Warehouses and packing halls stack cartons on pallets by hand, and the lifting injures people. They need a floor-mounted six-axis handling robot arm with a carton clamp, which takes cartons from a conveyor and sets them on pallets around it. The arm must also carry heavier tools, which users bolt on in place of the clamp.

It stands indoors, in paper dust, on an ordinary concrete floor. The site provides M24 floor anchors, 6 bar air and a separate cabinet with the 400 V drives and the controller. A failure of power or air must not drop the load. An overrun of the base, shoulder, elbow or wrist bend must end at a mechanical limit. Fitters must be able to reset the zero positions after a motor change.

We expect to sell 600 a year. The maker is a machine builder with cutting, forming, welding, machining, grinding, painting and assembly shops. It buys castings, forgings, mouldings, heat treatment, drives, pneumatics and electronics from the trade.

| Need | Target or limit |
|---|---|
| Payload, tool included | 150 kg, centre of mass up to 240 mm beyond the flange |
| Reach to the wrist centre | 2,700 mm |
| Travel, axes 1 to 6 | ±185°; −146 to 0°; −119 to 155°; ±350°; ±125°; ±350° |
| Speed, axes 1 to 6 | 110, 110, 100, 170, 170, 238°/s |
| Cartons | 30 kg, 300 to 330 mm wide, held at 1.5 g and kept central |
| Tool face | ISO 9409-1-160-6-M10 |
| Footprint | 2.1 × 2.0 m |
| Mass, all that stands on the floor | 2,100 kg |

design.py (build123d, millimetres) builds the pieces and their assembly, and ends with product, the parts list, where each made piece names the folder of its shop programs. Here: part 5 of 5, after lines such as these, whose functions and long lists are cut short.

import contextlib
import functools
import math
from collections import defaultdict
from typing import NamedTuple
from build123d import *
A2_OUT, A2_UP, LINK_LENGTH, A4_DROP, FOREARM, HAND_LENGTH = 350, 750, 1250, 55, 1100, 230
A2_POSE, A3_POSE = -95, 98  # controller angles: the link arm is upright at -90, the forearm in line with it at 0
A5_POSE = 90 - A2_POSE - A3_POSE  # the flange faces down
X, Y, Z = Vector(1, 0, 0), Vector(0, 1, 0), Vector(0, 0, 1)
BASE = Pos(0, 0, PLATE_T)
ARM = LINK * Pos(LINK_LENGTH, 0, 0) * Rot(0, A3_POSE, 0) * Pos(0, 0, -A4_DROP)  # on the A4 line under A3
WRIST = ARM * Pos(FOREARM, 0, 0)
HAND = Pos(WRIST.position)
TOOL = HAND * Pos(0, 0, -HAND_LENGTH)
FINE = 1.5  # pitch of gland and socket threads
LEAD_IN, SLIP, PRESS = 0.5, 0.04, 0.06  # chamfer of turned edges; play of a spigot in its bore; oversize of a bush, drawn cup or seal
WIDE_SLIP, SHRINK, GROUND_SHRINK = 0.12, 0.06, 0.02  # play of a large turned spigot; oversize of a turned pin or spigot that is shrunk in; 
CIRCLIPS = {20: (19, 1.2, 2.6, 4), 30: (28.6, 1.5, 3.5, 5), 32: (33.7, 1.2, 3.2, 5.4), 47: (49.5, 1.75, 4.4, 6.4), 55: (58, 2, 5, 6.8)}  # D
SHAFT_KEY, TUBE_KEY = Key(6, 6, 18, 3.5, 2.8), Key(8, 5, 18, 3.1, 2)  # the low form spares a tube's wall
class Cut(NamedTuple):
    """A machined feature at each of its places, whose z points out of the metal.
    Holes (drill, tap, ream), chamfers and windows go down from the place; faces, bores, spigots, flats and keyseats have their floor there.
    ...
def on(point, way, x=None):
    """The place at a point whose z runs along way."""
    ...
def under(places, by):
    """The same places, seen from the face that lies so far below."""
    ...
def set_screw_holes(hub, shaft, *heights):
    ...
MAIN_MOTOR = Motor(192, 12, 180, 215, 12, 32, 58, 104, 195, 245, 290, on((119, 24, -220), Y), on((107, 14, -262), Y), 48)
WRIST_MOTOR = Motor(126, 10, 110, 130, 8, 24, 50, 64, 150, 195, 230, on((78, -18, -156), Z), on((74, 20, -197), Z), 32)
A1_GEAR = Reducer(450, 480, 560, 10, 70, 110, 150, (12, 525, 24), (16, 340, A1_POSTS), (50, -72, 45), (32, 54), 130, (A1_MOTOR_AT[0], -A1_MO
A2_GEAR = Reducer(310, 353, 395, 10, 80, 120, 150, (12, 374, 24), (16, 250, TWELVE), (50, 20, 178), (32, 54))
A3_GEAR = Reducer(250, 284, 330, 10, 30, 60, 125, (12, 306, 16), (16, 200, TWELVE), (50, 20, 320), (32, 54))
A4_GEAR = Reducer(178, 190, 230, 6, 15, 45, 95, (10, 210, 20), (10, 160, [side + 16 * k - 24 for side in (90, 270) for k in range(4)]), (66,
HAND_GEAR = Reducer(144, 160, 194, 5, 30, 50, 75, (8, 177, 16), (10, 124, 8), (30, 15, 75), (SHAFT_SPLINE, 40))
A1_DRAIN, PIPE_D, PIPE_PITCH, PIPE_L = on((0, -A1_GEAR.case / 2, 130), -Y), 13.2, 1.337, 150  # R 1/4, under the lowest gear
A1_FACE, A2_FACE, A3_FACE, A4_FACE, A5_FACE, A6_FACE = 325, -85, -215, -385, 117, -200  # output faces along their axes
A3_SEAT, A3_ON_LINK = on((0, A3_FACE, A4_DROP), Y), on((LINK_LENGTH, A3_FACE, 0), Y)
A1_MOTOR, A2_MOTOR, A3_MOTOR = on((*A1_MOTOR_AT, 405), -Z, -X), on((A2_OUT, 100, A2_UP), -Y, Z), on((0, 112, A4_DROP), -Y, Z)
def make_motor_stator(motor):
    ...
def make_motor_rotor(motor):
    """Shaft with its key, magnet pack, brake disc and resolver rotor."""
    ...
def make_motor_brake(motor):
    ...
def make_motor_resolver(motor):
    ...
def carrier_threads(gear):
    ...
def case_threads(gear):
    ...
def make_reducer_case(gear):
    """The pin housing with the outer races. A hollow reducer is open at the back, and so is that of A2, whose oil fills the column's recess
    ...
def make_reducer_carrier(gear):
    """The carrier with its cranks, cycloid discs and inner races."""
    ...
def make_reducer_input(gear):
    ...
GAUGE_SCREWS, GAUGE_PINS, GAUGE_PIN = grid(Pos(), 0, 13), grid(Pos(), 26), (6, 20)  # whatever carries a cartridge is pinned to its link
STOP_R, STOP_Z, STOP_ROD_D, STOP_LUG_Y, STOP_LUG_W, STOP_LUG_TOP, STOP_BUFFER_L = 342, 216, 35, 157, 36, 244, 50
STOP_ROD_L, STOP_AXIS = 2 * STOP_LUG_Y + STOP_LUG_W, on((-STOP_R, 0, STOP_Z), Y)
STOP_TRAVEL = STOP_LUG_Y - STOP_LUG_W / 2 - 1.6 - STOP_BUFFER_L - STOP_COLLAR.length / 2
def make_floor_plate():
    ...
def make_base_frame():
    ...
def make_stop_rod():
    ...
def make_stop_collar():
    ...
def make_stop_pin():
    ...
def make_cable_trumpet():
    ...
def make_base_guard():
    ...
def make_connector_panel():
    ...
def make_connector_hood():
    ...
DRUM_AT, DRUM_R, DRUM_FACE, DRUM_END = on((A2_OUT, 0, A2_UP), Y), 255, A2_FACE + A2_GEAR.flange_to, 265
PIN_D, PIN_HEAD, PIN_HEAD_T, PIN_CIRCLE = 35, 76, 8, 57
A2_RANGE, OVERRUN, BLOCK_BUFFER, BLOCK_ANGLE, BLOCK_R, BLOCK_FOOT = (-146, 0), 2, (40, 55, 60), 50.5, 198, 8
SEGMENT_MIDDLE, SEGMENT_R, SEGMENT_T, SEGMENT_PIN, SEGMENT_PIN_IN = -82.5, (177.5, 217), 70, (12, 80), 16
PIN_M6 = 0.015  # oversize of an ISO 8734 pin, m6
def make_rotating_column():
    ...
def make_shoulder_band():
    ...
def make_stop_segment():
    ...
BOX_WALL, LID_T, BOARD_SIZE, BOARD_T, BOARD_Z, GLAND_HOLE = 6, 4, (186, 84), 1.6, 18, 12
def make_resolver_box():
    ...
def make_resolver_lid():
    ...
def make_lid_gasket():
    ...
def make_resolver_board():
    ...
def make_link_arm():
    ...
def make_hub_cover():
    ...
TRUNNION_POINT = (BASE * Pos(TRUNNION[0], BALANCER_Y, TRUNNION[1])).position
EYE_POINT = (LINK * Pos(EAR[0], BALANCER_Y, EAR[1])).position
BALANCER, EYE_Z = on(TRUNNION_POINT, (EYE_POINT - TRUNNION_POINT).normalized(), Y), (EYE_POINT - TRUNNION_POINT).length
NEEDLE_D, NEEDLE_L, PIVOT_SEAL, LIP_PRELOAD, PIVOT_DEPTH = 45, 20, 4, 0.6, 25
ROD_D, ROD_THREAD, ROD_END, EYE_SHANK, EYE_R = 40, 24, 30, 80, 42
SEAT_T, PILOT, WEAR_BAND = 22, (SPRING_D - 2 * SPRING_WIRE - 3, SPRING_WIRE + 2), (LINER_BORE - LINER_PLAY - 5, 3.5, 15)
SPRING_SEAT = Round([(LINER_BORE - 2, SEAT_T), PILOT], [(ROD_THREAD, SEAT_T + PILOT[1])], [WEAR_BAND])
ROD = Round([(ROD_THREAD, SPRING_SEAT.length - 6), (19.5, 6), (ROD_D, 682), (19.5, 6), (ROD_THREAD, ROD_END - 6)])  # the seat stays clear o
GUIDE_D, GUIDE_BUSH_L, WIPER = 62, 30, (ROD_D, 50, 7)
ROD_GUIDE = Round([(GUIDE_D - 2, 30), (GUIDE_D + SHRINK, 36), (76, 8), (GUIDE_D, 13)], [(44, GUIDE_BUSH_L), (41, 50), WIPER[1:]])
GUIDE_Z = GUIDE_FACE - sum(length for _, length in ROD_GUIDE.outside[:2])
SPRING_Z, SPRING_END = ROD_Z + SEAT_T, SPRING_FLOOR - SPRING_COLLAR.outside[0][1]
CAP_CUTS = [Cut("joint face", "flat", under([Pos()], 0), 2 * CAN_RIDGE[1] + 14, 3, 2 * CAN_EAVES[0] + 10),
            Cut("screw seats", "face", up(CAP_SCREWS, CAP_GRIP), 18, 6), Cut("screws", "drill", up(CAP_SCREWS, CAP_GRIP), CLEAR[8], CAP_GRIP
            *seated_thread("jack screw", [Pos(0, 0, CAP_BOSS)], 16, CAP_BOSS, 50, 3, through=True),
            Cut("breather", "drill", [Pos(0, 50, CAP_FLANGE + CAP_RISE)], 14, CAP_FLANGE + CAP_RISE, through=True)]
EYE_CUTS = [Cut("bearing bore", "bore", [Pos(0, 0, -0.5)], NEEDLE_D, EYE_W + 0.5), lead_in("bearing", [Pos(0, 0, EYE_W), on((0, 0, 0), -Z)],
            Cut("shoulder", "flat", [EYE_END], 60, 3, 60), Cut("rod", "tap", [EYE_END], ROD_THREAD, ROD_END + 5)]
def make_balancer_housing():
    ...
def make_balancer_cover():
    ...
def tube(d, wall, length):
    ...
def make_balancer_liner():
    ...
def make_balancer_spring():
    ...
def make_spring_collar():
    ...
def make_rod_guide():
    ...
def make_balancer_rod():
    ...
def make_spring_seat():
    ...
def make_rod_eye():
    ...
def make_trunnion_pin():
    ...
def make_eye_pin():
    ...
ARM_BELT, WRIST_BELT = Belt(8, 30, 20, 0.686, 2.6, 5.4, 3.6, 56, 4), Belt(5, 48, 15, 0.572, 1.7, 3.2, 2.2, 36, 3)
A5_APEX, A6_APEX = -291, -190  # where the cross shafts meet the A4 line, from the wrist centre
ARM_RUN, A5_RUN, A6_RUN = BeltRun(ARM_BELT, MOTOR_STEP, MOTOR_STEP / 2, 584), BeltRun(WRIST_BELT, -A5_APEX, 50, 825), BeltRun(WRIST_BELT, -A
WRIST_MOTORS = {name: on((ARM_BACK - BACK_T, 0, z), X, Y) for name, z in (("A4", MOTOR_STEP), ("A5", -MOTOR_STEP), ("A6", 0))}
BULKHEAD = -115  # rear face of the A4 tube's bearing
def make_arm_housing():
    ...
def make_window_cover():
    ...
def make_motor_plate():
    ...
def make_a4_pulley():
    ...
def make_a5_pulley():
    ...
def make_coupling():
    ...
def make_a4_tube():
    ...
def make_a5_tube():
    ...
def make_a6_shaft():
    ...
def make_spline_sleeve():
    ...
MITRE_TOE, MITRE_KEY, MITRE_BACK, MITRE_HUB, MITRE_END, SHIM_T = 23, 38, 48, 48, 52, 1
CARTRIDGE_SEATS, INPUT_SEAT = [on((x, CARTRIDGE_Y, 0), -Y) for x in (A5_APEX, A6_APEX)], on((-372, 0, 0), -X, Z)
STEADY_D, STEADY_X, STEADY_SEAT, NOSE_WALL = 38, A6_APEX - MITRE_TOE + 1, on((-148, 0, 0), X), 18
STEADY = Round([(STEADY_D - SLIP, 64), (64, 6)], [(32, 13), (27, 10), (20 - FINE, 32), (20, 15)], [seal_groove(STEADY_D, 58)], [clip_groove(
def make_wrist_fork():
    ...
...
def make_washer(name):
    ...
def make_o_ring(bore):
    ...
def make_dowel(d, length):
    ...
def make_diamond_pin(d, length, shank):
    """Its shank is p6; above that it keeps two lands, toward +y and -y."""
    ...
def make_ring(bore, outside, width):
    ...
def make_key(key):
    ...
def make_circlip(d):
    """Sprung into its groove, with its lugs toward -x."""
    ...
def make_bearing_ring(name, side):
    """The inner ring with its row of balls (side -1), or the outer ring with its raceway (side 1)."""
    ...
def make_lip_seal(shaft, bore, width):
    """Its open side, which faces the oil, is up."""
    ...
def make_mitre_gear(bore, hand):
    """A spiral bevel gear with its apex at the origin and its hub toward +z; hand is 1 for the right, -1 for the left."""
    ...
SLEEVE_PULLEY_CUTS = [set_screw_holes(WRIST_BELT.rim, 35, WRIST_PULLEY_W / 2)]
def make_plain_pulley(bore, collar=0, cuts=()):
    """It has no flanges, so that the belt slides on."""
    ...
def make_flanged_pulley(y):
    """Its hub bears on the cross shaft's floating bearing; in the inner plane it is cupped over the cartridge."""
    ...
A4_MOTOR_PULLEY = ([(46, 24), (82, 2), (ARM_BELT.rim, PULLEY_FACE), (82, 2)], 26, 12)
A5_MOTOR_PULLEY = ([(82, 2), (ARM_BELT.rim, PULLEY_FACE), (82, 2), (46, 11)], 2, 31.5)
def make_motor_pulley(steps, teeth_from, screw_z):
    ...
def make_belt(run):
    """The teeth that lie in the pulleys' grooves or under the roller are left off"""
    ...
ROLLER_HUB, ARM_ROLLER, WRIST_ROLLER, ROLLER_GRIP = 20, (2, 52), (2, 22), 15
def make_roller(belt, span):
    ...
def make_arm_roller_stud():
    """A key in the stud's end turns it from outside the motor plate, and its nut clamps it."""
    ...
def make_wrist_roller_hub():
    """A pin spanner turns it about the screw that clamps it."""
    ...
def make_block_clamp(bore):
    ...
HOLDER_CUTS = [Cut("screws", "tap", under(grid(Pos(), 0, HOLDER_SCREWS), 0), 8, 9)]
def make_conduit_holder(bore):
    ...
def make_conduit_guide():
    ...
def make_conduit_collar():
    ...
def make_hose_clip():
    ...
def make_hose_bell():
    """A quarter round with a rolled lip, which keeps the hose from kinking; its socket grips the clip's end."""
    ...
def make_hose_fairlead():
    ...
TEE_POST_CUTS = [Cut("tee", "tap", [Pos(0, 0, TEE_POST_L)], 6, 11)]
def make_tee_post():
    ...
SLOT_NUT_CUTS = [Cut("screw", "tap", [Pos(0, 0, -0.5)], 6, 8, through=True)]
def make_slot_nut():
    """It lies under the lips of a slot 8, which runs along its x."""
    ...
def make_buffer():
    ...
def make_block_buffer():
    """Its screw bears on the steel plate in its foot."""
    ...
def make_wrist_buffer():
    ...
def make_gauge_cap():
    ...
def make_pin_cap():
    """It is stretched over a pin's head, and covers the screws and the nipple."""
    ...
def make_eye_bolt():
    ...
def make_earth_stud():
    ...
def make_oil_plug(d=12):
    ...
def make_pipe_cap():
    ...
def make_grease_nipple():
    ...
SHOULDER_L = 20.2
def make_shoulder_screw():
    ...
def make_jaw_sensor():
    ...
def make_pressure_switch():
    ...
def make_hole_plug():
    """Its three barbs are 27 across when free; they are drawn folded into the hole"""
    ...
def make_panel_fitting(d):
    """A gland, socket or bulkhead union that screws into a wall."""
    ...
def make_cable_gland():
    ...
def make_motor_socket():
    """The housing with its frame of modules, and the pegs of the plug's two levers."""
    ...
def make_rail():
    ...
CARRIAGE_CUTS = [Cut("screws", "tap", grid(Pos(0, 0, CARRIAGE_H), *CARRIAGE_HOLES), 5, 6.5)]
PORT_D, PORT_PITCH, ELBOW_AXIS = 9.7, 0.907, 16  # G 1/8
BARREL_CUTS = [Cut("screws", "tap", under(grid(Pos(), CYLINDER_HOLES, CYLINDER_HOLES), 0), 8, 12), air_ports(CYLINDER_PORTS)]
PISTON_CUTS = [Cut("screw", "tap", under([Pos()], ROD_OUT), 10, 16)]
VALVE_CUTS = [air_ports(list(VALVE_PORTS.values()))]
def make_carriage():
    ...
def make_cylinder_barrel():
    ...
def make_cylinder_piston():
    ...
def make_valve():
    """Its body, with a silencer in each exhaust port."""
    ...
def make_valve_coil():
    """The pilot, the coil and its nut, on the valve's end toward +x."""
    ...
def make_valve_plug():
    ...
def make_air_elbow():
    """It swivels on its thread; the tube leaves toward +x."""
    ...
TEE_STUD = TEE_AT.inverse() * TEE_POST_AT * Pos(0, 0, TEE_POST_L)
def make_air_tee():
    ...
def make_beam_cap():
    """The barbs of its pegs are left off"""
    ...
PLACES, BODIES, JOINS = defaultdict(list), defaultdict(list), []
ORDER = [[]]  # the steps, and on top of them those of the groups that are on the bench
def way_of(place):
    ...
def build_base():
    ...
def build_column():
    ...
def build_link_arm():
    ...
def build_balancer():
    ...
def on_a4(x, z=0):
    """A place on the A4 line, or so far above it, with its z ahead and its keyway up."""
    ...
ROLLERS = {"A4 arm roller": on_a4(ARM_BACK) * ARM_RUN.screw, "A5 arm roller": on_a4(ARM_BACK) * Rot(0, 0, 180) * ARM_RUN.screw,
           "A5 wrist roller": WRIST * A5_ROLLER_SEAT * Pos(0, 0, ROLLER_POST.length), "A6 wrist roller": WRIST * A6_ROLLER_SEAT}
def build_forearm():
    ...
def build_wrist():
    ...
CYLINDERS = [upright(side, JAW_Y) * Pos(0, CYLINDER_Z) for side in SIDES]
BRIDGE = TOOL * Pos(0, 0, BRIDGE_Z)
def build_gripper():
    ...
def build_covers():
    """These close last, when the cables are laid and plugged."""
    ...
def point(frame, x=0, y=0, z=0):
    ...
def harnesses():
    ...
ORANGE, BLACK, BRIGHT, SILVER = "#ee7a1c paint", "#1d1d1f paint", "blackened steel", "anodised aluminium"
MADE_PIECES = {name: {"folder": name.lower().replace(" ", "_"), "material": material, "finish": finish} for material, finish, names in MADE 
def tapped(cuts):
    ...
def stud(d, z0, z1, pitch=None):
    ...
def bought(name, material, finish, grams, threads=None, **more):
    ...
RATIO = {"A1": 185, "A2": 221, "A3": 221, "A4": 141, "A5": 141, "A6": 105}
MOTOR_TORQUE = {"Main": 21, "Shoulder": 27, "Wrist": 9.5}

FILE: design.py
def parts_list():
    pieces = {name: dict(entry) for name, entry in MADE_PIECES.items()}
    pieces["Balancer rod"]["threads"] = stud(ROD_THREAD, 0, ROD.outside[0][1]) + stud(ROD_THREAD, ROD.length, ROD.length - ROD.outside[-1][1])
    pieces["Spring seat"]["threads"] = tapped([Cut("rod", "tap", [Pos(0, 0, SPRING_SEAT.length)], ROD_THREAD, SPRING_SEAT.length)])
    for size, shape in GAUGES.items():
        pieces[size + " gauge cartridge"]["threads"] = stud(12, shape.length, shape.length - shape.outside[-1][1], GAUGE_PITCH)
    pieces["A6 steady"]["threads"] = tapped([Cut("plug", "tap", [Pos(0, 0, STEADY.length)], 20, STEADY.inside[-1][1], FINE)])
    for name, cuts in (("Balancer cover", CAP_CUTS), ("Rod eye", EYE_CUTS)):
        pieces[name]["threads"] = tapped(cuts)
    for name, gear, title, finish, grams in (
            ("A1", A1_GEAR, "hollow cycloidal reducer 185:1, 6900 N m, with main bearings", "steel", (55000, 84000, 1400)),
            ("A2", A2_GEAR, "cycloidal reducer 221:1, 7000 N m, with main bearings, open at the back", "steel", (33000, 62000, 2100)),
            ("A3", A3_GEAR, "cycloidal reducer 221:1, 4900 N m, with main bearings", ORANGE, (19000, 36000, 4300)),
            ("A4", A4_GEAR, "hollow cycloidal reducer 141:1, 1200 N m, with main bearings, sealed and greased", ORANGE, (5000, 11000, 1000)),
            *[(axis, HAND_GEAR, f"cycloidal reducer {RATIO[axis]}:1, 1000 N m, with main bearings, sealed and greased", ORANGE, (3600, 7000, 300)) for axis in ("A5", "A6")]):
        for part, mass in zip(("case", "carrier", "input"), grams):
            pieces[f"{name} reducer {part}"] = bought(title, "steel", finish if part == "case" else "ground steel", mass, tapped({"case": case_threads(gear), "carrier": carrier_threads(gear)}.get(part, [])))
    for name, title, grams in (("Main", "AC servo motor 400 V 5.5 kW, 21 N m at 2500 rpm, 27 N m at standstill, 80 N m peak, 14 A, 4200 rpm at most, with 24 V holding brake and resolver", (14500, 6000, 3500, 1000)),
                               ("Shoulder", "AC servo motor 400 V 7 kW, 27 N m at 2500 rpm, 35 N m at standstill, 105 N m peak, 18 A, 4200 rpm at most, with 24 V holding brake and resolver", (16500, 7000, 3500, 1000)),
                               ("Wrist", "AC servo motor 400 V 3 kW, 9.5 N m at 3000 rpm, 12 N m at standstill, 36 N m peak, 7 A, 4500 rpm at most, with 24 V holding brake and resolver", (6600, 2300, 1600, 500))):
        for part, mass in zip(("stator", "rotor", "brake", "resolver"), grams):
            pieces[f"{name} motor {part}"] = bought(title, "steel", "ground steel" if part == "rotor" else BLACK, mass)
    for name, (bore, outside, width, grams) in BEARINGS.items():
        for part in ("outer", "inner"):
            pieces[f"Bearing {name} {part} ring"] = bought(f"sealed ball bearing {name}-2RS, {bore} x {outside} x {width}, clearance C3", "bearing steel", "ground steel", grams / 2)
    for bore, hand in ((30, "left"), (20, "left"), (20, "right")):
        pieces[f"Mitre gear {bore} {hand}"] = bought(f"hardened and ground spiral mitre gear, module 2.5, 26 teeth, {hand} hand, bore {bore} with keyway", "steel", "ground steel", 560 - 8 * bore)
    for name, form, grams, cuts in (("A5 cross pulley", "flanged, bore 20", 640, []), ("A6 cross pulley", "flanged and cupped, bore 20", 440, []),
                                    ("A5 input pulley", "plain, bore 20", 600, []), ("Sleeve pulley", "plain, bore 35", 500, SLEEVE_PULLEY_CUTS)):
        pieces[name] = bought(f"timing pulley HTD 5M, 48 teeth, 15 mm belt, {form} with keyway", "steel", "steel", grams, tapped(cuts))
    for shaft, (bore, width, grams) in SEALS.items():
        pieces[f"Shaft seal {shaft}"] = bought(f"rotary shaft seal {shaft} x {bore} x {width}, FKM", "rubber", "black rubber", grams)
    for d, (groove, thickness, width, _) in CIRCLIPS.items():
        pieces[f"Circlip {d}"] = bought(f"{'external circlip DIN 471' if groove < d else 'internal circlip DIN 472'} with round lugs, {d} x {thickness}",
                                        "spring steel", BRIGHT, round(0.02 * d * thickness * width, 1), flexible=True)
    for key in (SHAFT_KEY, TUBE_KEY):
        pieces[f"Parallel key {key.wide}"] = bought(f"parallel key DIN 6885 A {key.wide} x {key.high} x {key.length}", "steel", "steel", 5)
    for d, grams in ((20, 2), (25, 4), (30, 5)):
        pieces[f"Shim {d}"] = bought(f"shim ring DIN988 {d} x {WASHERS[f'Shim {d}'][1]} x {SHIM_T}, chosen at assembly", "steel", "steel", grams)
    for d, grams in ((20, 24), (30, 34)):
        pieces[f"Seal sleeve {d}"] = bought(f"hardened inner ring IR {d} x {d + 5} x 17, ground without lead", "bearing steel", "ground steel", grams)
    for name, (_, _, screw_z), hub, grams in (("A4", A4_MOTOR_PULLEY, "long", 920), ("A5", A5_MOTOR_PULLEY, "short", 810)):
        pieces[name + " motor pulley"] = bought(f"timing pulley HTD 8M, 30 teeth, 20 mm belt, two flanges, {hub} hub, bore 24 with keyway", "steel", "steel", grams, tapped([set_screw_holes(46, 24, screw_z)]))
    for name, run, grams in (("Arm belt", ARM_RUN, 65), ("A6 wrist belt", A6_RUN, 30), ("A5 wrist belt", A5_RUN, 40)):
        pieces[name] = bought(f"high-power timing belt HTD {run.length}-{run.belt.pitch}M-{run.belt.width}, aramid cord", "rubber", "black rubber", grams, flexible=True)
    for title, parts in (("tension roller 56 x 50 on sealed bearings, eccentric stud M12", {"Arm roller": 480, "Arm roller stud": 220}),
                         ("tension roller 36 x 20 on sealed bearings, eccentric hub for M6", {"Wrist roller": 75, "Wrist roller hub": 75})):
        pieces.update({name: bought(title, "steel", "steel", grams) for name, grams in parts.items()})
    pieces["Arm roller stud"]["threads"] = stud(12, -10, -25)
    rail, cylinder = "profile rail 20, 520 long, with two carriages, 17.8 kN", "round air cylinder 50 x 40, ISO 21287 front flange, ports G1/8, 1178 N at 6 bar"
    valve = "5/2 double solenoid air valve G1/8, 24 V 3 W, with supply check valve, silencers and one M8 plug for both coils"
    pieces.update({
        "Motor socket": bought("heavy-duty modular bulkhead socket 24B with gasket, earth bar and screen clamps; six modules, each with three contacts of 830 V 40 A and two brake contacts", "aluminium", "grey paint", 420),
        "Data socket": bought("M17 bulkhead socket, 4 poles", "brass", "nickel", 60, stud(20, 0, -9, FINE)),
        "Valve socket": bought("M12 bulkhead socket, 12 poles", "brass", "nickel", 30, stud(16, 0, -9, FINE)),
        "Air inlet": bought("push-in bulkhead union for 8 mm tube", "brass", "nickel", 30, stud(16, 0, -9, FINE)),
        "Cable gland": bought("EMC cable gland M12 x 1.5 for 4 to 6.5 mm, with screen contact", "brass", "nickel", 14, stud(GLAND_HOLE, 0, -9, FINE)),
        "Steady plug": bought("screw plug DIN908 M20 x 1.5 with sealing ring", "steel", "zinc steel", 38, stud(20, 0, -12, FINE)),
        "Drain pipe": bought("pipe nipple R1/4 x 150", "steel", "zinc steel", 95, stud(PIPE_D, 0, 12, PIPE_PITCH) + stud(PIPE_D, PIPE_L, PIPE_L - 12, PIPE_PITCH)),
        "Pipe cap": bought("hexagon cap Rp1/4", "steel", "zinc steel", 22, tapped([Cut("pipe", "tap", under([Pos()], 10), PIPE_D, 11, PIPE_PITCH)])),
        "Grease nipple": bought("grease nipple M8, DIN 3405 A, flush", "steel", "zinc steel", 3.5, stud(8, 0, -5.5)),
        "Gauge cap": bought("screw cap M12 x 1", "LDPE", "#c0281e plastic", 1, tapped([Cut("cap", "tap", under([Pos()], -GAUGE_COLLAR), 12, 11.5, GAUGE_PITCH)])),
        "Spring pin": bought("spring pin ISO8752 3 x 20", "spring steel", BRIGHT, 1),
        "Oil plug": bought("magnetic oil plug M12 with sealing ring", "steel", "zinc steel", 15, stud(12, 0, -12)),
        "Hole plug": bought("push-in hole plug 26", "LDPE", "#ee7a1c plastic", 3),
        "Earth stud": bought("earth stud M6 with captive toothed lock washer and nut", "brass", "nickel", 12, stud(6, 0, -10)),
        "Thick washer M16": bought("thick washer DIN7349 17 x 40 x 6", "steel", "zinc steel", 48),
        "Washer M20": {"bought": "ISO7089 M20"},
        "Safety washer M24": bought("serrated safety washer 25.6 x 36 x 2.5", "steel", BRIGHT, 10),
        "Large washer M6": bought("large washer ISO7093 6.4 x 18 x 1.6", "steel", "zinc steel", 3),
        "Bonded seal M6": bought("bonded seal M6, 6.7 x 11 x 1, nitrile", "steel", "zinc steel", 0.5),
        "Large washer M8": bought("large washer ISO7093 8.4 x 24 x 2, 300 HV", "steel", "zinc steel", 6),
        **{f"Washer M{d}": {"bought": f"ISO7089 M{d}", "finish": ORANGE} for d in (10, 12)},
        **{f"Contact washer M{d}": bought(f"serrated contact washer M{d}", "steel", "zinc steel", d / 4) for d in (6, 8)},
        "Lid stop ring": bought("shim ring DIN988 4 x 8 x 1", "steel", "steel", 0.3),
        "Wrist buffer": bought("polyurethane buffer 40 x 25, 92 Shore A, with M8 stud", "rubber", "black rubber", 50, stud(8, 0, -7)),
        "Ring buffer": bought("polyurethane ring buffer 34 x 63 x 50, 92 Shore A", "rubber", "black rubber", 130, flexible=True),
        "Steady bush": bought("oiled sintered bush 16 x 20 x 20", "bronze", "bronze", 16),
        "Nut M12": {"bought": "ISO4032 M12"},
        "Eye bolt": bought("eye bolt M16 of grade 8, 1500 kg in any direction", "steel", "zinc steel", 280, stud(16, 0, -27)),
        "Buffer": bought("polyurethane buffer 40 x 30, 92 Shore A, with M8 stud", "rubber", "black rubber", 65, stud(8, 0, -12)),
        "Block buffer": bought("polyurethane block buffer 40 x 55 x 60, 92 Shore A, on a steel plate for one M8", "rubber", "black rubber", 220),
        "Hardened pin": bought("hardened dowel pin ISO8734 12 x 80", "bearing steel", "ground steel", 70),
        "Diamond pin": bought("diamond locating pin 20 x 50, hardened and ground", "bearing steel", "ground steel", 85),
        "Pin cap": bought("push-on cap 76", "rubber", "black rubber", 18),
        "Rack roller": bought("oiled sintered bush 12 x 20 x 20", "bronze", "bronze", 27),
        "Conduit clamp": bought("split block clamp for conduit 42", "PA6", "black plastic", 130),
        "Arm clamp": bought("split aluminium block clamp for conduit 42", "aluminium", ORANGE, 330),
        "Conduit holder": bought("hinged holder for conduit 42, two M8 inserts", "PA6", "black plastic", 90, tapped(HOLDER_CUTS)),
        "Conduit guide": bought("hinged swivel guide for conduit 42 with flared collar, set at 30 degrees, two M8 inserts", "PA6", "black plastic", 150, tapped(HOLDER_CUTS)),
        "Hose bell": bought("bend guard for hose clip 14", "PA6", "light grey plastic", 80),
        "Hose fairlead": bought("hose fairlead 32 on a steel-cored stem with M6 stud", "PA6", "black plastic", 200, stud(6, 0, -9)),
        "Conduit collar": bought("split swivel flange collar for conduit 42, set at 27 degrees", "PA6", "black plastic", 70),
        "Hose clip": bought("hose clip 14 on a steel-cored stem with M6 stud", "PA6", "light grey plastic", 25, stud(6, 0, -8)),
        "Bundle clamp": bought("split block clamp 39 with rubber liner", "PA6", "black plastic", 170),
        "Bundle holder": bought("hinged holder 39 with rubber liner, two M8 inserts", "PA6", "black plastic", 130, tapped(HOLDER_CUTS)),
        "Tee post": bought("hexagon spacer M6 x 80, male and female", "aluminium", SILVER, 18, stud(6, 0, -8) + tapped(TEE_POST_CUTS)),
        "Slot nut": bought("slot nut 8, M6", "steel", "zinc steel", 9, tapped(SLOT_NUT_CUTS)),
        "Guide bush": bought("wrapped PTFE plain bush 40 x 44 x 30", "bronze", "bronze", 60),
        "Pinion bush": bought("wrapped PTFE plain bush 12 x 14 x 20", "bronze", "bronze", 6),
        "Rod wiper": bought("rod wiper 40 x 50 x 7, polyurethane in a steel case", "rubber", "black rubber", 12),
        "Wear band": bought("piston guide band 14.8 x 2.5, bronze-filled PTFE, cut to length", "PTFE", "bronze", 95, flexible=True),
        "Pivot bearing": bought("needle bearing NK35/20, 35 x 45 x 20, 46 kN static", "bearing steel", "ground steel", 70),
        "Pivot seal": bought("sealing ring G 35 x 45 x 4, nitrile", "rubber", "black rubber", 5, flexible=True),
        "Needle bearing": bought("needle bearing HK1812, 18 x 24 x 12", "bearing steel", "ground steel", 13),
        "Shoulder screw": bought("shoulder screw ISO7379 12 x 20, M10", "steel", BRIGHT, 42, stud(10, 0, -15)),
        "Jaw sensor": bought("inductive position sensor, 40 mm, 24 V, output 0 to 10 V, M8 plug", "PA6", "black plastic", 60),
        "Pressure switch": bought("pressure switch 1 to 10 bar, 24 V, with 8 mm push-in stem and M8 plug", "PA6", "black plastic", 20),
        "Guide rail": bought(rail, "bearing steel", "ground steel", 1150),
        "Guide carriage": bought(rail, "bearing steel", "ground steel", 300, tapped(CARRIAGE_CUTS)),
        "Cylinder barrel": bought(cylinder, "aluminium", SILVER, 420, tapped(BARREL_CUTS)),
        "Cylinder piston": bought(cylinder, "steel", "chrome", 190, tapped(PISTON_CUTS)),
        "Solenoid valve": bought(valve, "aluminium", SILVER, 110, tapped(VALVE_CUTS)),
        "Valve coil": bought(valve, "PA6", "black plastic", 85),
        "Valve plug": bought(valve, "PA6", "black plastic", 20),
        "Air elbow": bought("push-in swivel elbow G1/8 for 8 mm tube", "brass", "nickel", 18, stud(PORT_D, 0, -5, PORT_PITCH)),
        "Throttle elbow": bought("push-in swivel elbow G1/8 for 8 mm tube, with exhaust throttle", "brass", "nickel", 22, stud(PORT_D, 0, -5, PORT_PITCH)),
        "Air tee": bought("push-in distributor with four ports for 8 mm tube and M6 stud", "PA6", "black plastic", 25, [{**stud(6, 0, 0)[0], "from": TEE_STUD.position, "to": point(TEE_STUD, z=-9)}]),
        "Beam cap": bought("end cap for profile 30 x 60", "PA6", "black plastic", 10),
        "Nut M16": {"bought": "ISO4032 M16"},
        "Screw M20x25": {"bought": "ISO4762 M20x25", "finish": "zinc steel"},
        "Screw M5x15": bought("socket cap screw JIS B1176 M5 x 15, 10.9", "steel", BRIGHT, 3, stud(5, 0, -15)),
        "Screw M24x65": bought("socket cap screw M24 x 65, 10.9", "steel", BRIGHT, 385, stud(24, 0, -65))})
    standards = {"Screw": ("ISO4762", BRIGHT), "Painted screw": ("ISO4762", ORANGE), "Button screw": ("ISO7380", "zinc steel"),
                 "Painted button screw": ("ISO7380", ORANGE), "Black button screw": ("ISO7380", BRIGHT), "Set screw": ("ISO4026", BRIGHT), "Dowel": ("ISO2338", "ground steel"),
                 "Countersunk screw": ("ISO10642", "zinc steel"), "O-ring": ("ORING", "black rubber")}
    for name in PLACES:
        kind, _, size = name.rpartition(" ")
        if name not in pieces:
            pieces[name] = {"bought": f"{standards[kind][0]} {size}", "finish": standards[kind][1]}
    return pieces


def copies(piece, shape):
    return [place * shape for place in PLACES[piece]]


def hinge(name, parent, child, at, limits=None, pose=0):
    return {"name": name, "type": "hinge", "on": parent, "moves": child, "at": at.position, "axis": way_of(at), **({"range": [v - pose for v in limits]} if limits else {})}


def shaft_hinge(name, parent, at):
    return hinge(name, parent, name, at)


if __name__ == "__main__":
    for build in (build_base, build_column, build_link_arm, build_balancer, build_forearm, build_wrist, build_gripper, build_covers):
        build()
    assembly = Compound(children=[
        *copies("Floor plate", make_floor_plate()),  # Floor plate
        *copies("Base frame", make_base_frame()),  # Base frame
        *copies("Safety washer M24", make_washer("Safety washer M24")),  # Safety washer M24
        *copies("Stop collar", make_stop_collar()),  # Stop collar
        *copies("Ring buffer", make_ring(STOP_ROD_D - 1, 63, STOP_BUFFER_L)),  # Ring buffer
        *copies("Stop rod", make_stop_rod()),  # Stop rod
        *copies("A1 reducer case", make_reducer_case(A1_GEAR)),  # A1 reducer case
        *copies("A1 reducer carrier", make_reducer_carrier(A1_GEAR)),  # A1 reducer carrier
        *copies("A1 reducer input", make_reducer_input(A1_GEAR)),  # A1 reducer input
        *copies("Cable trumpet", make_cable_trumpet()),  # Cable trumpet
        *copies("Base guard", make_base_guard()),  # Base guard
        *copies("Drain pipe", tube(PIPE_D, 2.3, PIPE_L)),  # Drain pipe
        *copies("Pipe cap", make_pipe_cap()),  # Pipe cap
        *copies("Bundle holder", make_conduit_holder(BUNDLE_D)),  # Bundle holder
        *copies("Contact washer M8", make_washer("Contact washer M8")),  # Contact washer M8
        *copies("Earth stud", make_earth_stud()),  # Earth stud
        *copies("Connector panel", make_connector_panel()),  # Connector panel
        *copies("O-ring 60x2", make_o_ring(60)),  # O-ring 60x2
        *copies("O-ring 14x2", make_o_ring(14)),  # O-ring 14x2
        *copies("Rotating column", make_rotating_column()),  # Rotating column
        *copies("Stop pin", make_stop_pin()),  # Stop pin
        *copies("Shaft seal 50", make_lip_seal(50, *SEALS[50][:2])),  # Shaft seal 50
        *copies("Oil plug", make_oil_plug()),  # Oil plug
        *copies("Main motor stator", make_motor_stator(MAIN_MOTOR)),  # Main motor stator
        *copies("Main motor brake", make_motor_brake(MAIN_MOTOR)),  # Main motor brake
        *copies("Main motor resolver", make_motor_resolver(MAIN_MOTOR)),  # Main motor resolver
        *copies("Main motor rotor", make_motor_rotor(MAIN_MOTOR)),  # Main motor rotor
        *copies("Shoulder motor stator", make_motor_stator(MAIN_MOTOR)),  # Shoulder motor stator
        *copies("Shoulder motor brake", make_motor_brake(MAIN_MOTOR)),  # Shoulder motor brake
        *copies("Shoulder motor resolver", make_motor_resolver(MAIN_MOTOR)),  # Shoulder motor resolver
        *copies("Shoulder motor rotor", make_motor_rotor(MAIN_MOTOR)),  # Shoulder motor rotor
        *copies("Conduit clamp", make_block_clamp(CONDUIT_D)),  # Conduit clamp
        *copies("Bundle clamp", make_block_clamp(BUNDLE_D)),  # Bundle clamp
        *copies("O-ring 353x2", make_o_ring(353)),  # O-ring 353x2
        *copies("A2 reducer case", make_reducer_case(A2_GEAR)),  # A2 reducer case
        *copies("A2 reducer carrier", make_reducer_carrier(A2_GEAR)),  # A2 reducer carrier
        *copies("A2 reducer input", make_reducer_input(A2_GEAR)),  # A2 reducer input
        *copies("Stop segment", make_stop_segment()),  # Stop segment
        *copies("Block buffer", make_block_buffer()),  # Block buffer
        *copies("Hardened pin", make_dowel(SEGMENT_PIN[0] + PIN_M6, SEGMENT_PIN[1])),  # Hardened pin
        *copies("Buffer", make_buffer()),  # Buffer
        *copies("Shoulder band", make_shoulder_band()),  # Shoulder band
        *copies("Short gauge cartridge", make_short_gauge_cartridge()),  # Short gauge cartridge
        *copies("Gauge cap", make_gauge_cap()),  # Gauge cap
        *copies("Long gauge cartridge", make_long_gauge_cartridge()),  # Long gauge cartridge
        *copies("Thick washer M16", make_washer("Thick washer M16")),  # Thick washer M16
        *copies("Eye bolt", make_eye_bolt()),  # Eye bolt
        *copies("Washer M20", make_washer("Washer M20")),  # Washer M20
        *copies("Resolver box", make_resolver_box()),  # Resolver box
        *copies("Bonded seal M6", make_washer("Bonded seal M6")),  # Bonded seal M6
        *copies("Resolver board", make_resolver_board()),  # Resolver board
        *copies("Link arm", make_link_arm()),  # Link arm
        *copies("Conduit holder", make_conduit_holder(CONDUIT_D)),  # Conduit holder
        *copies("Conduit guide", make_conduit_guide()),  # Conduit guide
        *copies("Hole plug", make_hole_plug()),  # Hole plug
        *copies("Hub cover", make_hub_cover()),  # Hub cover
        *copies("Balancer housing", make_balancer_housing()),  # Balancer housing
        *copies("Rod guide", make_rod_guide()),  # Rod guide
        *copies("Guide bush", make_ring(ROD_D + 0.08, ROD_GUIDE.inside[0][0] + PRESS, GUIDE_BUSH_L)),  # Guide bush
        *copies("Pivot bearing", make_ring(PIN_D + 0.03, NEEDLE_D + GROUND_SHRINK, NEEDLE_L)),  # Pivot bearing
        *copies("Pivot seal", make_lip_seal(PIN_D - 2 * LIP_PRELOAD, NEEDLE_D, PIVOT_SEAL)),  # Pivot seal
        *copies("Spring collar", make_spring_collar()),  # Spring collar

        *copies("Balancer spring", make_balancer_spring()),  # Balancer spring
        *copies("Balancer rod", make_balancer_rod()),  # Balancer rod
        *copies("Rod wiper", make_lip_seal(*WIPER)),  # Rod wiper
        *copies("Spring seat", make_spring_seat()),  # Spring seat
        *copies("Rod eye", make_rod_eye()),  # Rod eye
        *copies("Wear band", tube(WEAR_BAND[0] + 5, 2.5, WEAR_BAND[2] - 0.2)),  # Wear band
        *copies("Balancer liner", make_balancer_liner()),  # Balancer liner
        *copies("Balancer cover", make_balancer_cover()),  # Balancer cover
        *copies("Pin cap", make_pin_cap()),  # Pin cap
        *copies("Trunnion pin", make_trunnion_pin()),  # Trunnion pin
        *copies("Grease nipple", make_grease_nipple()),  # Grease nipple
        *copies("Eye pin", make_eye_pin()),  # Eye pin
        *copies("Arm housing", make_arm_housing()),  # Arm housing
        *copies("O-ring 284x2", make_o_ring(284)),  # O-ring 284x2
        *copies("A3 reducer case", make_reducer_case(A3_GEAR)),  # A3 reducer case
        *copies("A3 reducer carrier", make_reducer_carrier(A3_GEAR)),  # A3 reducer carrier
        *copies("A3 reducer input", make_reducer_input(A3_GEAR)),  # A3 reducer input
        *copies("Gauge arm", make_gauge_arm()),  # Gauge arm
        *copies("Hose clip", make_hose_clip()),  # Hose clip
        *copies("Hose bell", make_hose_bell()),  # Hose bell
        *copies("Hose fairlead", make_hose_fairlead()),  # Hose fairlead
        *copies("Conduit collar", make_conduit_collar()),  # Conduit collar
        *copies("Arm clamp", make_block_clamp(CONDUIT_D)),  # Arm clamp
        *copies("A4 tube", make_a4_tube()),  # A4 tube
        *copies("Bearing 6010 outer ring", make_bearing_ring("6010", 1)),  # Bearing 6010 outer ring
        *copies("Bearing 6010 inner ring", make_bearing_ring("6010", -1)),  # Bearing 6010 inner ring
        *copies("Parallel key 8", make_key(TUBE_KEY)),  # Parallel key 8
        *copies("A5 tube", make_a5_tube()),  # A5 tube
        *copies("Steady bush", make_ring(16.1, 19.9, 20)),  # Steady bush
        *copies("A4 pulley", make_a4_pulley()),  # A4 pulley
        *copies("A5 pulley", make_a5_pulley()),  # A5 pulley
        *copies("A6 shaft", make_a6_shaft()),  # A6 shaft
        *copies("Spline sleeve", make_spline_sleeve()),  # Spline sleeve
        *copies("Spring pin", tube(3.08, 0.6, 20)),  # Spring pin
        *copies("Large washer M6", make_washer("Large washer M6")),  # Large washer M6
        *copies("Arm belt", make_belt(ARM_RUN)),  # Arm belt
        *copies("Motor plate", make_motor_plate()),  # Motor plate
        *copies("Arm roller stud", make_arm_roller_stud()),  # Arm roller stud
        *copies("Arm roller", make_roller(ARM_BELT, ARM_ROLLER)),  # Arm roller
        *copies("Wrist motor stator", make_motor_stator(WRIST_MOTOR)),  # Wrist motor stator
        *copies("Wrist motor brake", make_motor_brake(WRIST_MOTOR)),  # Wrist motor brake
        *copies("Wrist motor resolver", make_motor_resolver(WRIST_MOTOR)),  # Wrist motor resolver
        *copies("Wrist motor rotor", make_motor_rotor(WRIST_MOTOR)),  # Wrist motor rotor
        *copies("Coupling", make_coupling()),  # Coupling
        *copies("A5 motor pulley", make_motor_pulley(*A5_MOTOR_PULLEY)),  # A5 motor pulley
        *copies("A4 motor pulley", make_motor_pulley(*A4_MOTOR_PULLEY)),  # A4 motor pulley
        *copies("Window cover", make_window_cover()),  # Window cover
        *copies("O-ring 190x2", make_o_ring(190)),  # O-ring 190x2
        *copies("A4 reducer case", make_reducer_case(A4_GEAR)),  # A4 reducer case
        *copies("A4 reducer carrier", make_reducer_carrier(A4_GEAR)),  # A4 reducer carrier
        *copies("A4 reducer input", make_reducer_input(A4_GEAR)),  # A4 reducer input
        *copies("Wrist fork", make_wrist_fork()),  # Wrist fork
        *copies("Input cartridge", make_input_cartridge()),  # Input cartridge
        *copies("O-ring 69x2", make_o_ring(69)),  # O-ring 69x2
        *copies("Shaft seal 35", make_lip_seal(35, *SEALS[35][:2])),  # Shaft seal 35
        *copies("A5 pinion shaft", make_a5_pinion_shaft()),  # A5 pinion shaft
        *copies("Needle bearing", make_ring(18.04, 24 + PRESS, 12)),  # Needle bearing
        *copies("Shaft seal 18", make_lip_seal(18, *SEALS[18][:2])),  # Shaft seal 18
        *copies("Bearing 6906 outer ring", make_bearing_ring("6906", 1)),  # Bearing 6906 outer ring
        *copies("Bearing 6906 inner ring", make_bearing_ring("6906", -1)),  # Bearing 6906 inner ring
        *copies("Seal sleeve 30", make_ring(30 - RING_PRESS, 35, 17)),  # Seal sleeve 30
        *copies("Bearing 6006 outer ring", make_bearing_ring("6006", 1)),  # Bearing 6006 outer ring
        *copies("Bearing 6006 inner ring", make_bearing_ring("6006", -1)),  # Bearing 6006 inner ring
        *copies("Circlip 55", make_circlip(55)),  # Circlip 55
        *copies("Shim 30", make_washer("Shim 30")),  # Shim 30
        *copies("Mitre gear 30 left", make_mitre_gear(30, -1)),  # Mitre gear 30 left
        *copies("Circlip 30", make_circlip(30)),  # Circlip 30
        *copies("A6 pinion shaft", make_a6_pinion_shaft()),  # A6 pinion shaft
        *copies("Parallel key 6", make_key(SHAFT_KEY)),  # Parallel key 6
        *copies("Mitre gear 20 left", make_mitre_gear(20, -1)),  # Mitre gear 20 left
        *copies("Gear spacer", make_gear_spacer()),  # Gear spacer
        *copies("A6 steady", make_a6_steady()),  # A6 steady
        *copies("O-ring 35x2", make_o_ring(35)),  # O-ring 35x2
        *copies("Bearing 6002 outer ring", make_bearing_ring("6002", 1)),  # Bearing 6002 outer ring
        *copies("Bearing 6002 inner ring", make_bearing_ring("6002", -1)),  # Bearing 6002 inner ring
        *copies("Circlip 32", make_circlip(32)),  # Circlip 32
        *copies("Steady plug", make_oil_plug(20)),  # Steady plug
        *copies("Cross cartridge", make_cross_cartridge()),  # Cross cartridge
        *copies("Cross shaft", make_cross_shaft()),  # Cross shaft
        *copies("Shaft seal 25", make_lip_seal(25, *SEALS[25][:2])),  # Shaft seal 25
        *copies("Bearing 6204 outer ring", make_bearing_ring("6204", 1)),  # Bearing 6204 outer ring
        *copies("Bearing 6204 inner ring", make_bearing_ring("6204", -1)),  # Bearing 6204 inner ring
        *copies("Circlip 47", make_circlip(47)),  # Circlip 47
        *copies("Mitre gear 20 right", make_mitre_gear(20, 1)),  # Mitre gear 20 right
        *copies("Shim 20", make_washer("Shim 20")),  # Shim 20
        *copies("Seal sleeve 20", make_ring(20 - RING_PRESS, 25, 17)),  # Seal sleeve 20
        *copies("Bearing 6004 outer ring", make_bearing_ring("6004", 1)),  # Bearing 6004 outer ring
        *copies("Bearing 6004 inner ring", make_bearing_ring("6004", -1)),  # Bearing 6004 inner ring
        *copies("Wrist buffer", make_wrist_buffer()),  # Wrist buffer
        *copies("Bearing 6814 outer ring", make_bearing_ring("6814", 1)),  # Bearing 6814 outer ring
        *copies("Bearing 6814 inner ring", make_bearing_ring("6814", -1)),  # Bearing 6814 inner ring
        *copies("Swivel housing", make_swivel_housing()),  # Swivel housing
        *copies("Shaft seal 38", make_lip_seal(38, *SEALS[38][:2])),  # Shaft seal 38
        *copies("A6 sleeve", make_a6_sleeve()),  # A6 sleeve
        *copies("A6 input shaft", make_a6_input_shaft()),  # A6 input shaft
        *copies("Bearing 6005 outer ring", make_bearing_ring("6005", 1)),  # Bearing 6005 outer ring
        *copies("Bearing 6005 inner ring", make_bearing_ring("6005", -1)),  # Bearing 6005 inner ring
        *copies("Bearing retainer", make_bearing_retainer()),  # Bearing retainer
        *copies("Circlip 20", make_circlip(20)),  # Circlip 20
        *copies("Shim 25", make_washer("Shim 25")),  # Shim 25
        *copies("Bearing plate", make_bearing_plate()),  # Bearing plate
        *copies("Bearing 6905 outer ring", make_bearing_ring("6905", 1)),  # Bearing 6905 outer ring
        *copies("Bearing 6905 inner ring", make_bearing_ring("6905", -1)),  # Bearing 6905 inner ring
        *copies("O-ring 160x2", make_o_ring(160)),  # O-ring 160x2
        *copies("A5 reducer case", make_reducer_case(HAND_GEAR)),  # A5 reducer case
        *copies("A5 reducer carrier", make_reducer_carrier(HAND_GEAR)),  # A5 reducer carrier
        *copies("A5 reducer input", make_reducer_input(HAND_GEAR)),  # A5 reducer input
        *copies("A6 reducer case", make_reducer_case(HAND_GEAR)),  # A6 reducer case
        *copies("A6 reducer carrier", make_reducer_carrier(HAND_GEAR)),  # A6 reducer carrier
        *copies("A6 reducer input", make_reducer_input(HAND_GEAR)),  # A6 reducer input
        *copies("A5 input shaft", make_a5_input_shaft()),  # A5 input shaft
        *copies("Fork cheek", make_fork_cheek()),  # Fork cheek
        *copies("Medium gauge cartridge", make_medium_gauge_cartridge()),  # Medium gauge cartridge
        *copies("Washer M12", make_washer("Washer M12")),  # Washer M12
        *copies("Washer M10", make_washer("Washer M10")),  # Washer M10
        *copies("Roller post", make_roller_post()),  # Roller post
        *copies("A6 cross pulley", make_flanged_pulley(INNER_PULLEY_Y)),  # A6 cross pulley
        *copies("Large washer M8", make_washer("Large washer M8")),  # Large washer M8
        *copies("Sleeve pulley", make_plain_pulley(35, 1, SLEEVE_PULLEY_CUTS)),  # Sleeve pulley
        *copies("A6 wrist belt", make_belt(A6_RUN)),  # A6 wrist belt
        *copies("Wrist roller hub", make_wrist_roller_hub()),  # Wrist roller hub
        *copies("Wrist roller", make_roller(WRIST_BELT, WRIST_ROLLER)),  # Wrist roller
        *copies("A5 cross pulley", make_flanged_pulley(OUTER_PULLEY_Y)),  # A5 cross pulley
        *copies("A5 input pulley", make_plain_pulley(20)),  # A5 input pulley
        *copies("A5 wrist belt", make_belt(A5_RUN)),  # A5 wrist belt
        *copies("Cover gasket", make_cover_gasket()),  # Cover gasket
        *copies("Belt cover", make_belt_cover()),  # Belt cover
        *copies("Tool flange", make_tool_flange()),  # Tool flange
        *copies("Centring ring", make_centring_ring()),  # Centring ring
        *copies("Gripper top plate", make_gripper_top_plate()),  # Gripper top plate
        *copies("Cross plate", make_cross_plate()),  # Cross plate
        *copies("Pinion bridge", make_pinion_bridge()),  # Pinion bridge
        *copies("Jaw sensor", make_jaw_sensor()),  # Jaw sensor
        *copies("Side plate", make_side_plate()),  # Side plate
        *copies("Gripper beam", make_gripper_beam()),  # Gripper beam
        *copies("Slot nut", make_slot_nut()),  # Slot nut
        *copies("Beam cap", make_beam_cap()),  # Beam cap
        *copies("Guide rail", make_rail()),  # Guide rail
        *copies("Guide carriage", make_carriage()),  # Guide carriage
        *copies("Jaw head", make_jaw_head()),  # Jaw head
        *copies("Jaw gusset", make_jaw_gusset()),  # Jaw gusset
        *copies("Cylinder barrel", make_cylinder_barrel()),  # Cylinder barrel
        *copies("Cylinder piston", make_cylinder_piston()),  # Cylinder piston
        *copies("Throttle elbow", make_air_elbow()),  # Throttle elbow
        *copies("Jaw slide", make_jaw_slide()),  # Jaw slide
        *copies("Near jaw", make_near_jaw()),  # Near jaw
        *copies("Near pad", make_near_pad()),  # Near pad
        *copies("Jaw rack", make_jaw_rack()),  # Jaw rack
        *copies("Far jaw", make_far_jaw()),  # Far jaw
        *copies("Far pad", make_far_pad()),  # Far pad
        *copies("Jaw pinion", make_jaw_pinion()),  # Jaw pinion
        *copies("Rack roller", make_ring(12.06, RACK_ROLLER, RACK_SIZE)),  # Rack roller
        *copies("Pinion bush", make_ring(12.06, 14 + PRESS, PINION.length)),  # Pinion bush
        *copies("Shoulder screw", make_shoulder_screw()),  # Shoulder screw
        *copies("Valve bracket", make_valve_bracket()),  # Valve bracket
        *copies("Solenoid valve", make_valve()),  # Solenoid valve
        *copies("Valve coil", make_valve_coil()),  # Valve coil
        *copies("Valve plug", make_valve_plug()),  # Valve plug
        *copies("Air elbow", make_air_elbow()),  # Air elbow
        *copies("Tee post", make_tee_post()),  # Tee post
        *copies("Pressure switch", make_pressure_switch()),  # Pressure switch
        *copies("Air tee", make_air_tee()),  # Air tee
        *copies("Connector hood", make_connector_hood()),  # Connector hood
        *copies("Motor socket", make_motor_socket()),  # Motor socket
        *copies("Data socket", make_panel_fitting(20)),  # Data socket
        *copies("Valve socket", make_panel_fitting(16)),  # Valve socket
        *copies("Air inlet", make_panel_fitting(16)),  # Air inlet
        *copies("Contact washer M6", make_washer("Contact washer M6")),  # Contact washer M6
        *copies("Lid gasket", make_lid_gasket()),  # Lid gasket
        *copies("Lid stop ring", make_washer("Lid stop ring")),  # Lid stop ring
        *copies("Resolver lid", make_resolver_lid()),  # Resolver lid
        *copies("Cable gland", make_cable_gland()),  # Cable gland
        *copies("Black button screw M6x10", make_button_screw(6, 10)),  # Black button screw M6x10
        *copies("Black button screw M8x16", make_button_screw(8, 16)),  # Black button screw M8x16
        *copies("Button screw M6x12", make_button_screw(6, 12)),  # Button screw M6x12
        *copies("Button screw M6x20", make_button_screw(6, 20)),  # Button screw M6x20
        *copies("Button screw M8x16", make_button_screw(8, 16)),  # Button screw M8x16
        *copies("Button screw M8x20", make_button_screw(8, 20)),  # Button screw M8x20
        *copies("Button screw M10x25", make_button_screw(10, 25)),  # Button screw M10x25
        *copies("Countersunk screw M6x12", make_countersunk_screw(6, 12)),  # Countersunk screw M6x12
        *copies("Dowel 6x20", make_dowel(*GAUGE_PIN)),  # Dowel 6x20
        *copies("Dowel 8x20", make_dowel(8, 20)),  # Dowel 8x20
        *copies("Dowel 10x20", make_dowel(10, 20)),  # Dowel 10x20
        *copies("Dowel 12x30", make_dowel(12, 30)),  # Dowel 12x30
        *copies("Dowel 20x50", make_dowel(20, 50)),  # Dowel 20x50
        *copies("Diamond pin", make_diamond_pin(20, 50, 22)),  # Diamond pin
        *copies("Nut M12", make_nut(12)),  # Nut M12
        *copies("Nut M16", make_nut(16)),  # Nut M16
        *copies("Painted button screw M6x10", make_button_screw(6, 10)),  # Painted button screw M6x10
        *copies("Painted button screw M6x12", make_button_screw(6, 12)),  # Painted button screw M6x12
        *copies("Painted screw M6x16", make_cap_screw(6, 16)),  # Painted screw M6x16
        *copies("Painted screw M8x20", make_cap_screw(8, 20)),  # Painted screw M8x20
        *copies("Painted screw M8x35", make_cap_screw(8, 35)),  # Painted screw M8x35
        *copies("Painted screw M10x30", make_cap_screw(10, 30)),  # Painted screw M10x30
        *copies("Painted screw M10x35", make_cap_screw(10, 35)),  # Painted screw M10x35
        *copies("Painted screw M10x50", make_cap_screw(10, 50)),  # Painted screw M10x50
        *copies("Painted screw M12x40", make_cap_screw(12, 40)),  # Painted screw M12x40
        *copies("Painted screw M12x55", make_cap_screw(12, 55)),  # Painted screw M12x55
        *copies("Painted screw M16x45", make_cap_screw(16, 45)),  # Painted screw M16x45
        *copies("Screw M3x8", make_cap_screw(3, 8)),  # Screw M3x8
        *copies("Screw M4x10", make_cap_screw(4, 10)),  # Screw M4x10
        *copies("Screw M4x30", make_cap_screw(4, 30)),  # Screw M4x30
        *copies("Screw M4x35", make_cap_screw(4, 35)),  # Screw M4x35
        *copies("Screw M5x12", make_cap_screw(5, 12)),  # Screw M5x12
        *copies("Screw M5x15", make_cap_screw(5, 15)),  # Screw M5x15
        *copies("Screw M5x16", make_cap_screw(5, 16)),  # Screw M5x16
        *copies("Screw M5x20", make_cap_screw(5, 20)),  # Screw M5x20
        *copies("Screw M6x12", make_cap_screw(6, 12)),  # Screw M6x12
        *copies("Screw M6x16", make_cap_screw(6, 16)),  # Screw M6x16
        *copies("Screw M6x25", make_cap_screw(6, 25)),  # Screw M6x25
        *copies("Screw M6x30", make_cap_screw(6, 30)),  # Screw M6x30
        *copies("Screw M6x65", make_cap_screw(6, 65)),  # Screw M6x65
        *copies("Screw M8x20", make_cap_screw(8, 20)),  # Screw M8x20
        *copies("Screw M8x25", make_cap_screw(8, 25)),  # Screw M8x25
        *copies("Screw M8x30", make_cap_screw(8, 30)),  # Screw M8x30
        *copies("Screw M8x35", make_cap_screw(8, 35)),  # Screw M8x35
        *copies("Screw M8x55", make_cap_screw(8, 55)),  # Screw M8x55
        *copies("Screw M8x60", make_cap_screw(8, 60)),  # Screw M8x60
        *copies("Screw M8x80", make_cap_screw(8, 80)),  # Screw M8x80
        *copies("Screw M10x25", make_cap_screw(10, 25)),  # Screw M10x25
        *copies("Screw M10x35", make_cap_screw(10, 35)),  # Screw M10x35
        *copies("Screw M12x25", make_cap_screw(12, 25)),  # Screw M12x25
        *copies("Screw M12x35", make_cap_screw(12, 35)),  # Screw M12x35
        *copies("Screw M12x55", make_cap_screw(12, 55)),  # Screw M12x55
        *copies("Screw M12x130", make_cap_screw(12, 130)),  # Screw M12x130
        *copies("Screw M16x45", make_cap_screw(16, 45)),  # Screw M16x45
        *copies("Screw M16x50", make_cap_screw(16, 50)),  # Screw M16x50
        *copies("Screw M20x25", make_cap_screw(20, 25)),  # Screw M20x25
        *copies("Screw M24x65", make_cap_screw(24, 65)),  # Screw M24x65
        *copies("Set screw M5x5", make_set_screw(5, 5)),  # Set screw M5x5
        *copies("Set screw M5x8", make_set_screw(5, 8)),  # Set screw M5x8
        *copies("Set screw M8x10", make_set_screw(8, 10)),  # Set screw M8x10
    ])

    product = {
        "name": "Six-axis handling robot with carton clamp",
        "yearly": 600,
        "pieces": parts_list(),
        "bodies": dict(BODIES),
        "joins": JOINS,
        # The ranges are the controller's. A1, A2, A3 and A5 have buffers just beyond them.
        "joints": [
            hinge("A1", "base", "column", BASE * Pos(0, 0, A1_FACE - 70), (-185, 185)),
            hinge("A2", "column", "link arm", BASE * DRUM_AT, A2_RANGE, A2_POSE),
            hinge("A3", "link arm", "forearm", ARM * A3_SEAT * Pos(0, 0, 60), (-119, 155), A3_POSE),
            hinge("A4", "forearm", "fork", on_a4(FOREARM + A4_FACE - 45), (-350, 350)),
            hinge("A5", "fork", "hand", WRIST * A5_AXIS, (-125, 125), A5_POSE),
            hinge("A6", "hand", "flange", HAND * A6_AXIS * Pos(0, 0, 165), (-350, 350)),
            hinge("balancer swing", "column", "balancer", on(TRUNNION_POINT, Y), (-20, 12)),
            {"name": "balancer stroke", "type": "slide", "on": "balancer", "moves": "balancer rod", "at": (BALANCER * Pos(0, 0, GUIDE_Z + GUIDE_BUSH_L / 2)).position, "axis": way_of(BALANCER), "range": [-6, 195]},
            *[{"name": jaw, "type": "slide", "on": "flange", "moves": jaw, "at": at.position, "axis": way_of(at), "range": [-JAW_STROKE / 2, JAW_STROKE / 2]}
              for jaw, at in zip(("near jaw", "far jaw"), CYLINDERS)],
            # The stop pin pushes the collar along from 174 degrees on; it is left where it is pushed
            {"name": "stop collar", "type": "slide", "on": "base", "moves": "stop collar", "at": (BASE * STOP_AXIS).position, "axis": Y, "range": [-STOP_TRAVEL, STOP_TRAVEL]},
            shaft_hinge("pinion", "flange", BRIDGE * Pos(0, 0, -SHOULDER_L / 2)),
            shaft_hinge("A1 rotor", "column", BASE * A1_MOTOR),
            shaft_hinge("A2 rotor", "column", BASE * A2_MOTOR),
            shaft_hinge("A3 rotor", "forearm", ARM * A3_MOTOR),
            shaft_hinge("A4 tube", "forearm", on_a4(BULKHEAD + 8)),
            shaft_hinge("A4 rotor", "forearm", ARM * WRIST_MOTORS["A4"]),
            shaft_hinge("A5 input", "fork", WRIST * on((0, 70, 0), -Y)),
            shaft_hinge("A5 cross shaft", "fork", WRIST * CARTRIDGE_SEATS[0]),
            shaft_hinge("A5 tube", "fork", on_a4(FOREARM + A5_APEX - 60)),
            shaft_hinge("A5 rotor", "forearm", ARM * WRIST_MOTORS["A5"]),
            shaft_hinge("A6 input", "hand", HAND * A6_AXIS * Pos(0, 0, 60)),
            shaft_hinge("A6 sleeve", "hand", HAND * on((0, -63, 0), -Y)),
            shaft_hinge("A6 cross shaft", "fork", WRIST * CARTRIDGE_SEATS[1]),
            shaft_hinge("A6 rotor", "fork", on_a4(FOREARM + STEADY_X + 8)),
            *[shaft_hinge(name, parent, at * Pos(0, 0, 12)) for name, parent, at in zip(ROLLERS, ("forearm", "forearm", "fork", "fork"), PLACES["Arm roller"] + PLACES["Wrist roller"][::-1])]],
        "loops": [{"between": ["balancer rod", "link arm"], "at": EYE_POINT, "axis": Y}],
        "springs": [{"copy": "Balancer spring-1", "from": ["balancer", point(BALANCER, z=SPRING_END)], "to": ["balancer rod", point(BALANCER, z=SPRING_Z)]}],
        "stops": [{"joint": "stop collar", "at": side * STOP_TRAVEL, "between": ["Stop collar-1", f"Ring buffer-{k}"]} for k, side in ((1, 1), (2, -1))],
        # Each wrist train follows its own axis alone; the turn that A4 adds to A5 and A6, and A5 to A6, is the controller's to cancel
        "couples": [
            *[{"follows": follower, "drive": axis, "ratio": RATIO[axis], "between": [f"{axis} reducer input-1", f"{axis} reducer {part}-1"], "unit": True}
              for follower, axis, part in (("A1 rotor", "A1", "carrier"), ("A2 rotor", "A2", "carrier"), ("A3 rotor", "A3", "case"),
                                           ("A4 tube", "A4", "carrier"), ("A5 input", "A5", "case"), ("A6 input", "A6", "carrier"))],
            {"follows": "A4 rotor", "drive": "A4 tube", "between": ["A4 motor pulley-1", "A4 pulley-1"], "belt": "Arm belt-1"},
            {"follows": "A5 cross shaft", "drive": "A5 input", "between": ["A5 cross pulley-1", "A5 input pulley-1"], "belt": "A5 wrist belt-1"},
            {"follows": "A5 tube", "drive": "A5 cross shaft", "ratio": 1, "between": ["Mitre gear 30 left-1", "Mitre gear 20 right-1"]},
            {"follows": "A5 rotor", "drive": "A5 tube", "between": ["A5 motor pulley-1", "A5 pulley-1"], "belt": "Arm belt-2"},
            {"follows": "A6 sleeve", "drive": "A6 input", "ratio": -1, "between": ["Mitre gear 30 left-2", "Mitre gear 20 right-3"]},
            {"follows": "A6 cross shaft", "drive": "A6 sleeve", "between": ["A6 cross pulley-1", "Sleeve pulley-1"], "belt": "A6 wrist belt-1"},
            {"follows": "A6 rotor", "drive": "A6 cross shaft", "ratio": 1, "between": ["Mitre gear 20 left-1", "Mitre gear 20 right-2"]},
            {"follows": "pinion", "drive": "near jaw", "ratio": -1 / RACK_PER_DEGREE, "between": ["Jaw pinion-1", "Jaw rack-1"]},
            {"follows": "far jaw", "drive": "pinion", "ratio": -RACK_PER_DEGREE, "between": ["Jaw rack-2", "Jaw pinion-1"]},
            *[{"follows": name, "drive": drive, "between": [roller, pulley], "belt": belt, "crossed": True} for name, drive, roller, pulley, belt in (
                ("A4 arm roller", "A4 tube", "Arm roller-1", "A4 pulley-1", "Arm belt-1"), ("A5 arm roller", "A5 rotor", "Arm roller-2", "A5 motor pulley-1", "Arm belt-2"),
                ("A5 wrist roller", "A5 input", "Wrist roller-2", "A5 input pulley-1", "A5 wrist belt-1"), ("A6 wrist roller", "A6 cross shaft", "Wrist roller-1", "A6 cross pulley-1", "A6 wrist belt-1"))]],
        # Rated torque: the motor's at its rated speed, times the ratio and the train's efficiency. The inverters limit the peaks to what the reducers bear.
        # With the arm level the counterbalance takes 6,500 N m off A2. With 150 kg, tool included, 240 mm beyond the flange, it leaves about 4,850 at most; at rest the motor holds 6,190
        "drives": [
            *[{"joint": axis, "by": [f"{motor} motor stator-{k}", f"{motor} motor rotor-{k}"], "rated": math.floor(MOTOR_TORQUE[motor] * RATIO[axis] * efficiency),
               "peak": peak, "speed": speed, "brake": True, **more}
              for axis, motor, k, efficiency, peak, speed, more in (
                  ("A1", "Main", 1, 0.8, 11000, 110, {}), ("A2", "Shoulder", 1, 0.8, 13000, 110, {}), ("A3", "Main", 2, 0.8, 12000, 100, {}),
                  ("A4", "Wrist", 3, 0.78, 2500, 170, {}), ("A5", "Wrist", 2, 0.74, 2400, 170, {"with": "A4"}), ("A6", "Wrist", 1, 0.73, 1900, 238, {"with": "A4"}))],
            {"joint": "near jaw", "by": ["Cylinder piston-1", "Cylinder barrel-1"], "rated": 1050, "peak": 1170, "speed": 200}],
        "tools": [{"on": "Tool flange-1", "at": (TOOL * Pos(0, 0, -240)).position, "payload_kg": 150}],
        # These are screwed on first; then their pin holes are reamed through both pieces
        "tolerances": {"together": [["Shoulder band", "Rotating column"], ["Motor plate", "Arm housing"], ["Fork cheek", "Wrist fork"], ["Gauge arm", "Arm housing"], ["Gauge arm", "Link arm"]]},
        "harnesses": harnesses(),
        "order": ORDER[0],
        "stands": False,
        "mounted": ["Floor plate-1"],  # by eight M24 floor anchors, which belong to the site
        "show": [
            {"move": {"A1": -35, "A2": 42, "A3": 6, "A5": -48, "A6": -35, "near jaw": 20}, "seconds": 1.2},
            {"move": {"near jaw": -15}, "seconds": 0.4},
            {"move": {"A2": 10, "A3": -18, "A5": 8}, "seconds": 0.9},
            {"move": {"A1": 70, "A4": 25, "A6": 70}, "seconds": 1.4},
            {"move": {"A2": 52, "A3": -22, "A4": 0, "A5": -30}, "seconds": 1},
            {"move": {"near jaw": 20}, "seconds": 0.4},
            {"move": {"A1": 0, "A2": 0, "A3": 0, "A5": 0, "A6": 0, "near jaw": 0}, "seconds": 1.3}],
        "spec": {"grams": 1904000, "volts": 400, "mates": [["Tool flange-1", "PCD 160"]]},  # robot 1249 kg, floor plate 635 kg, clamp 20 kg
    }
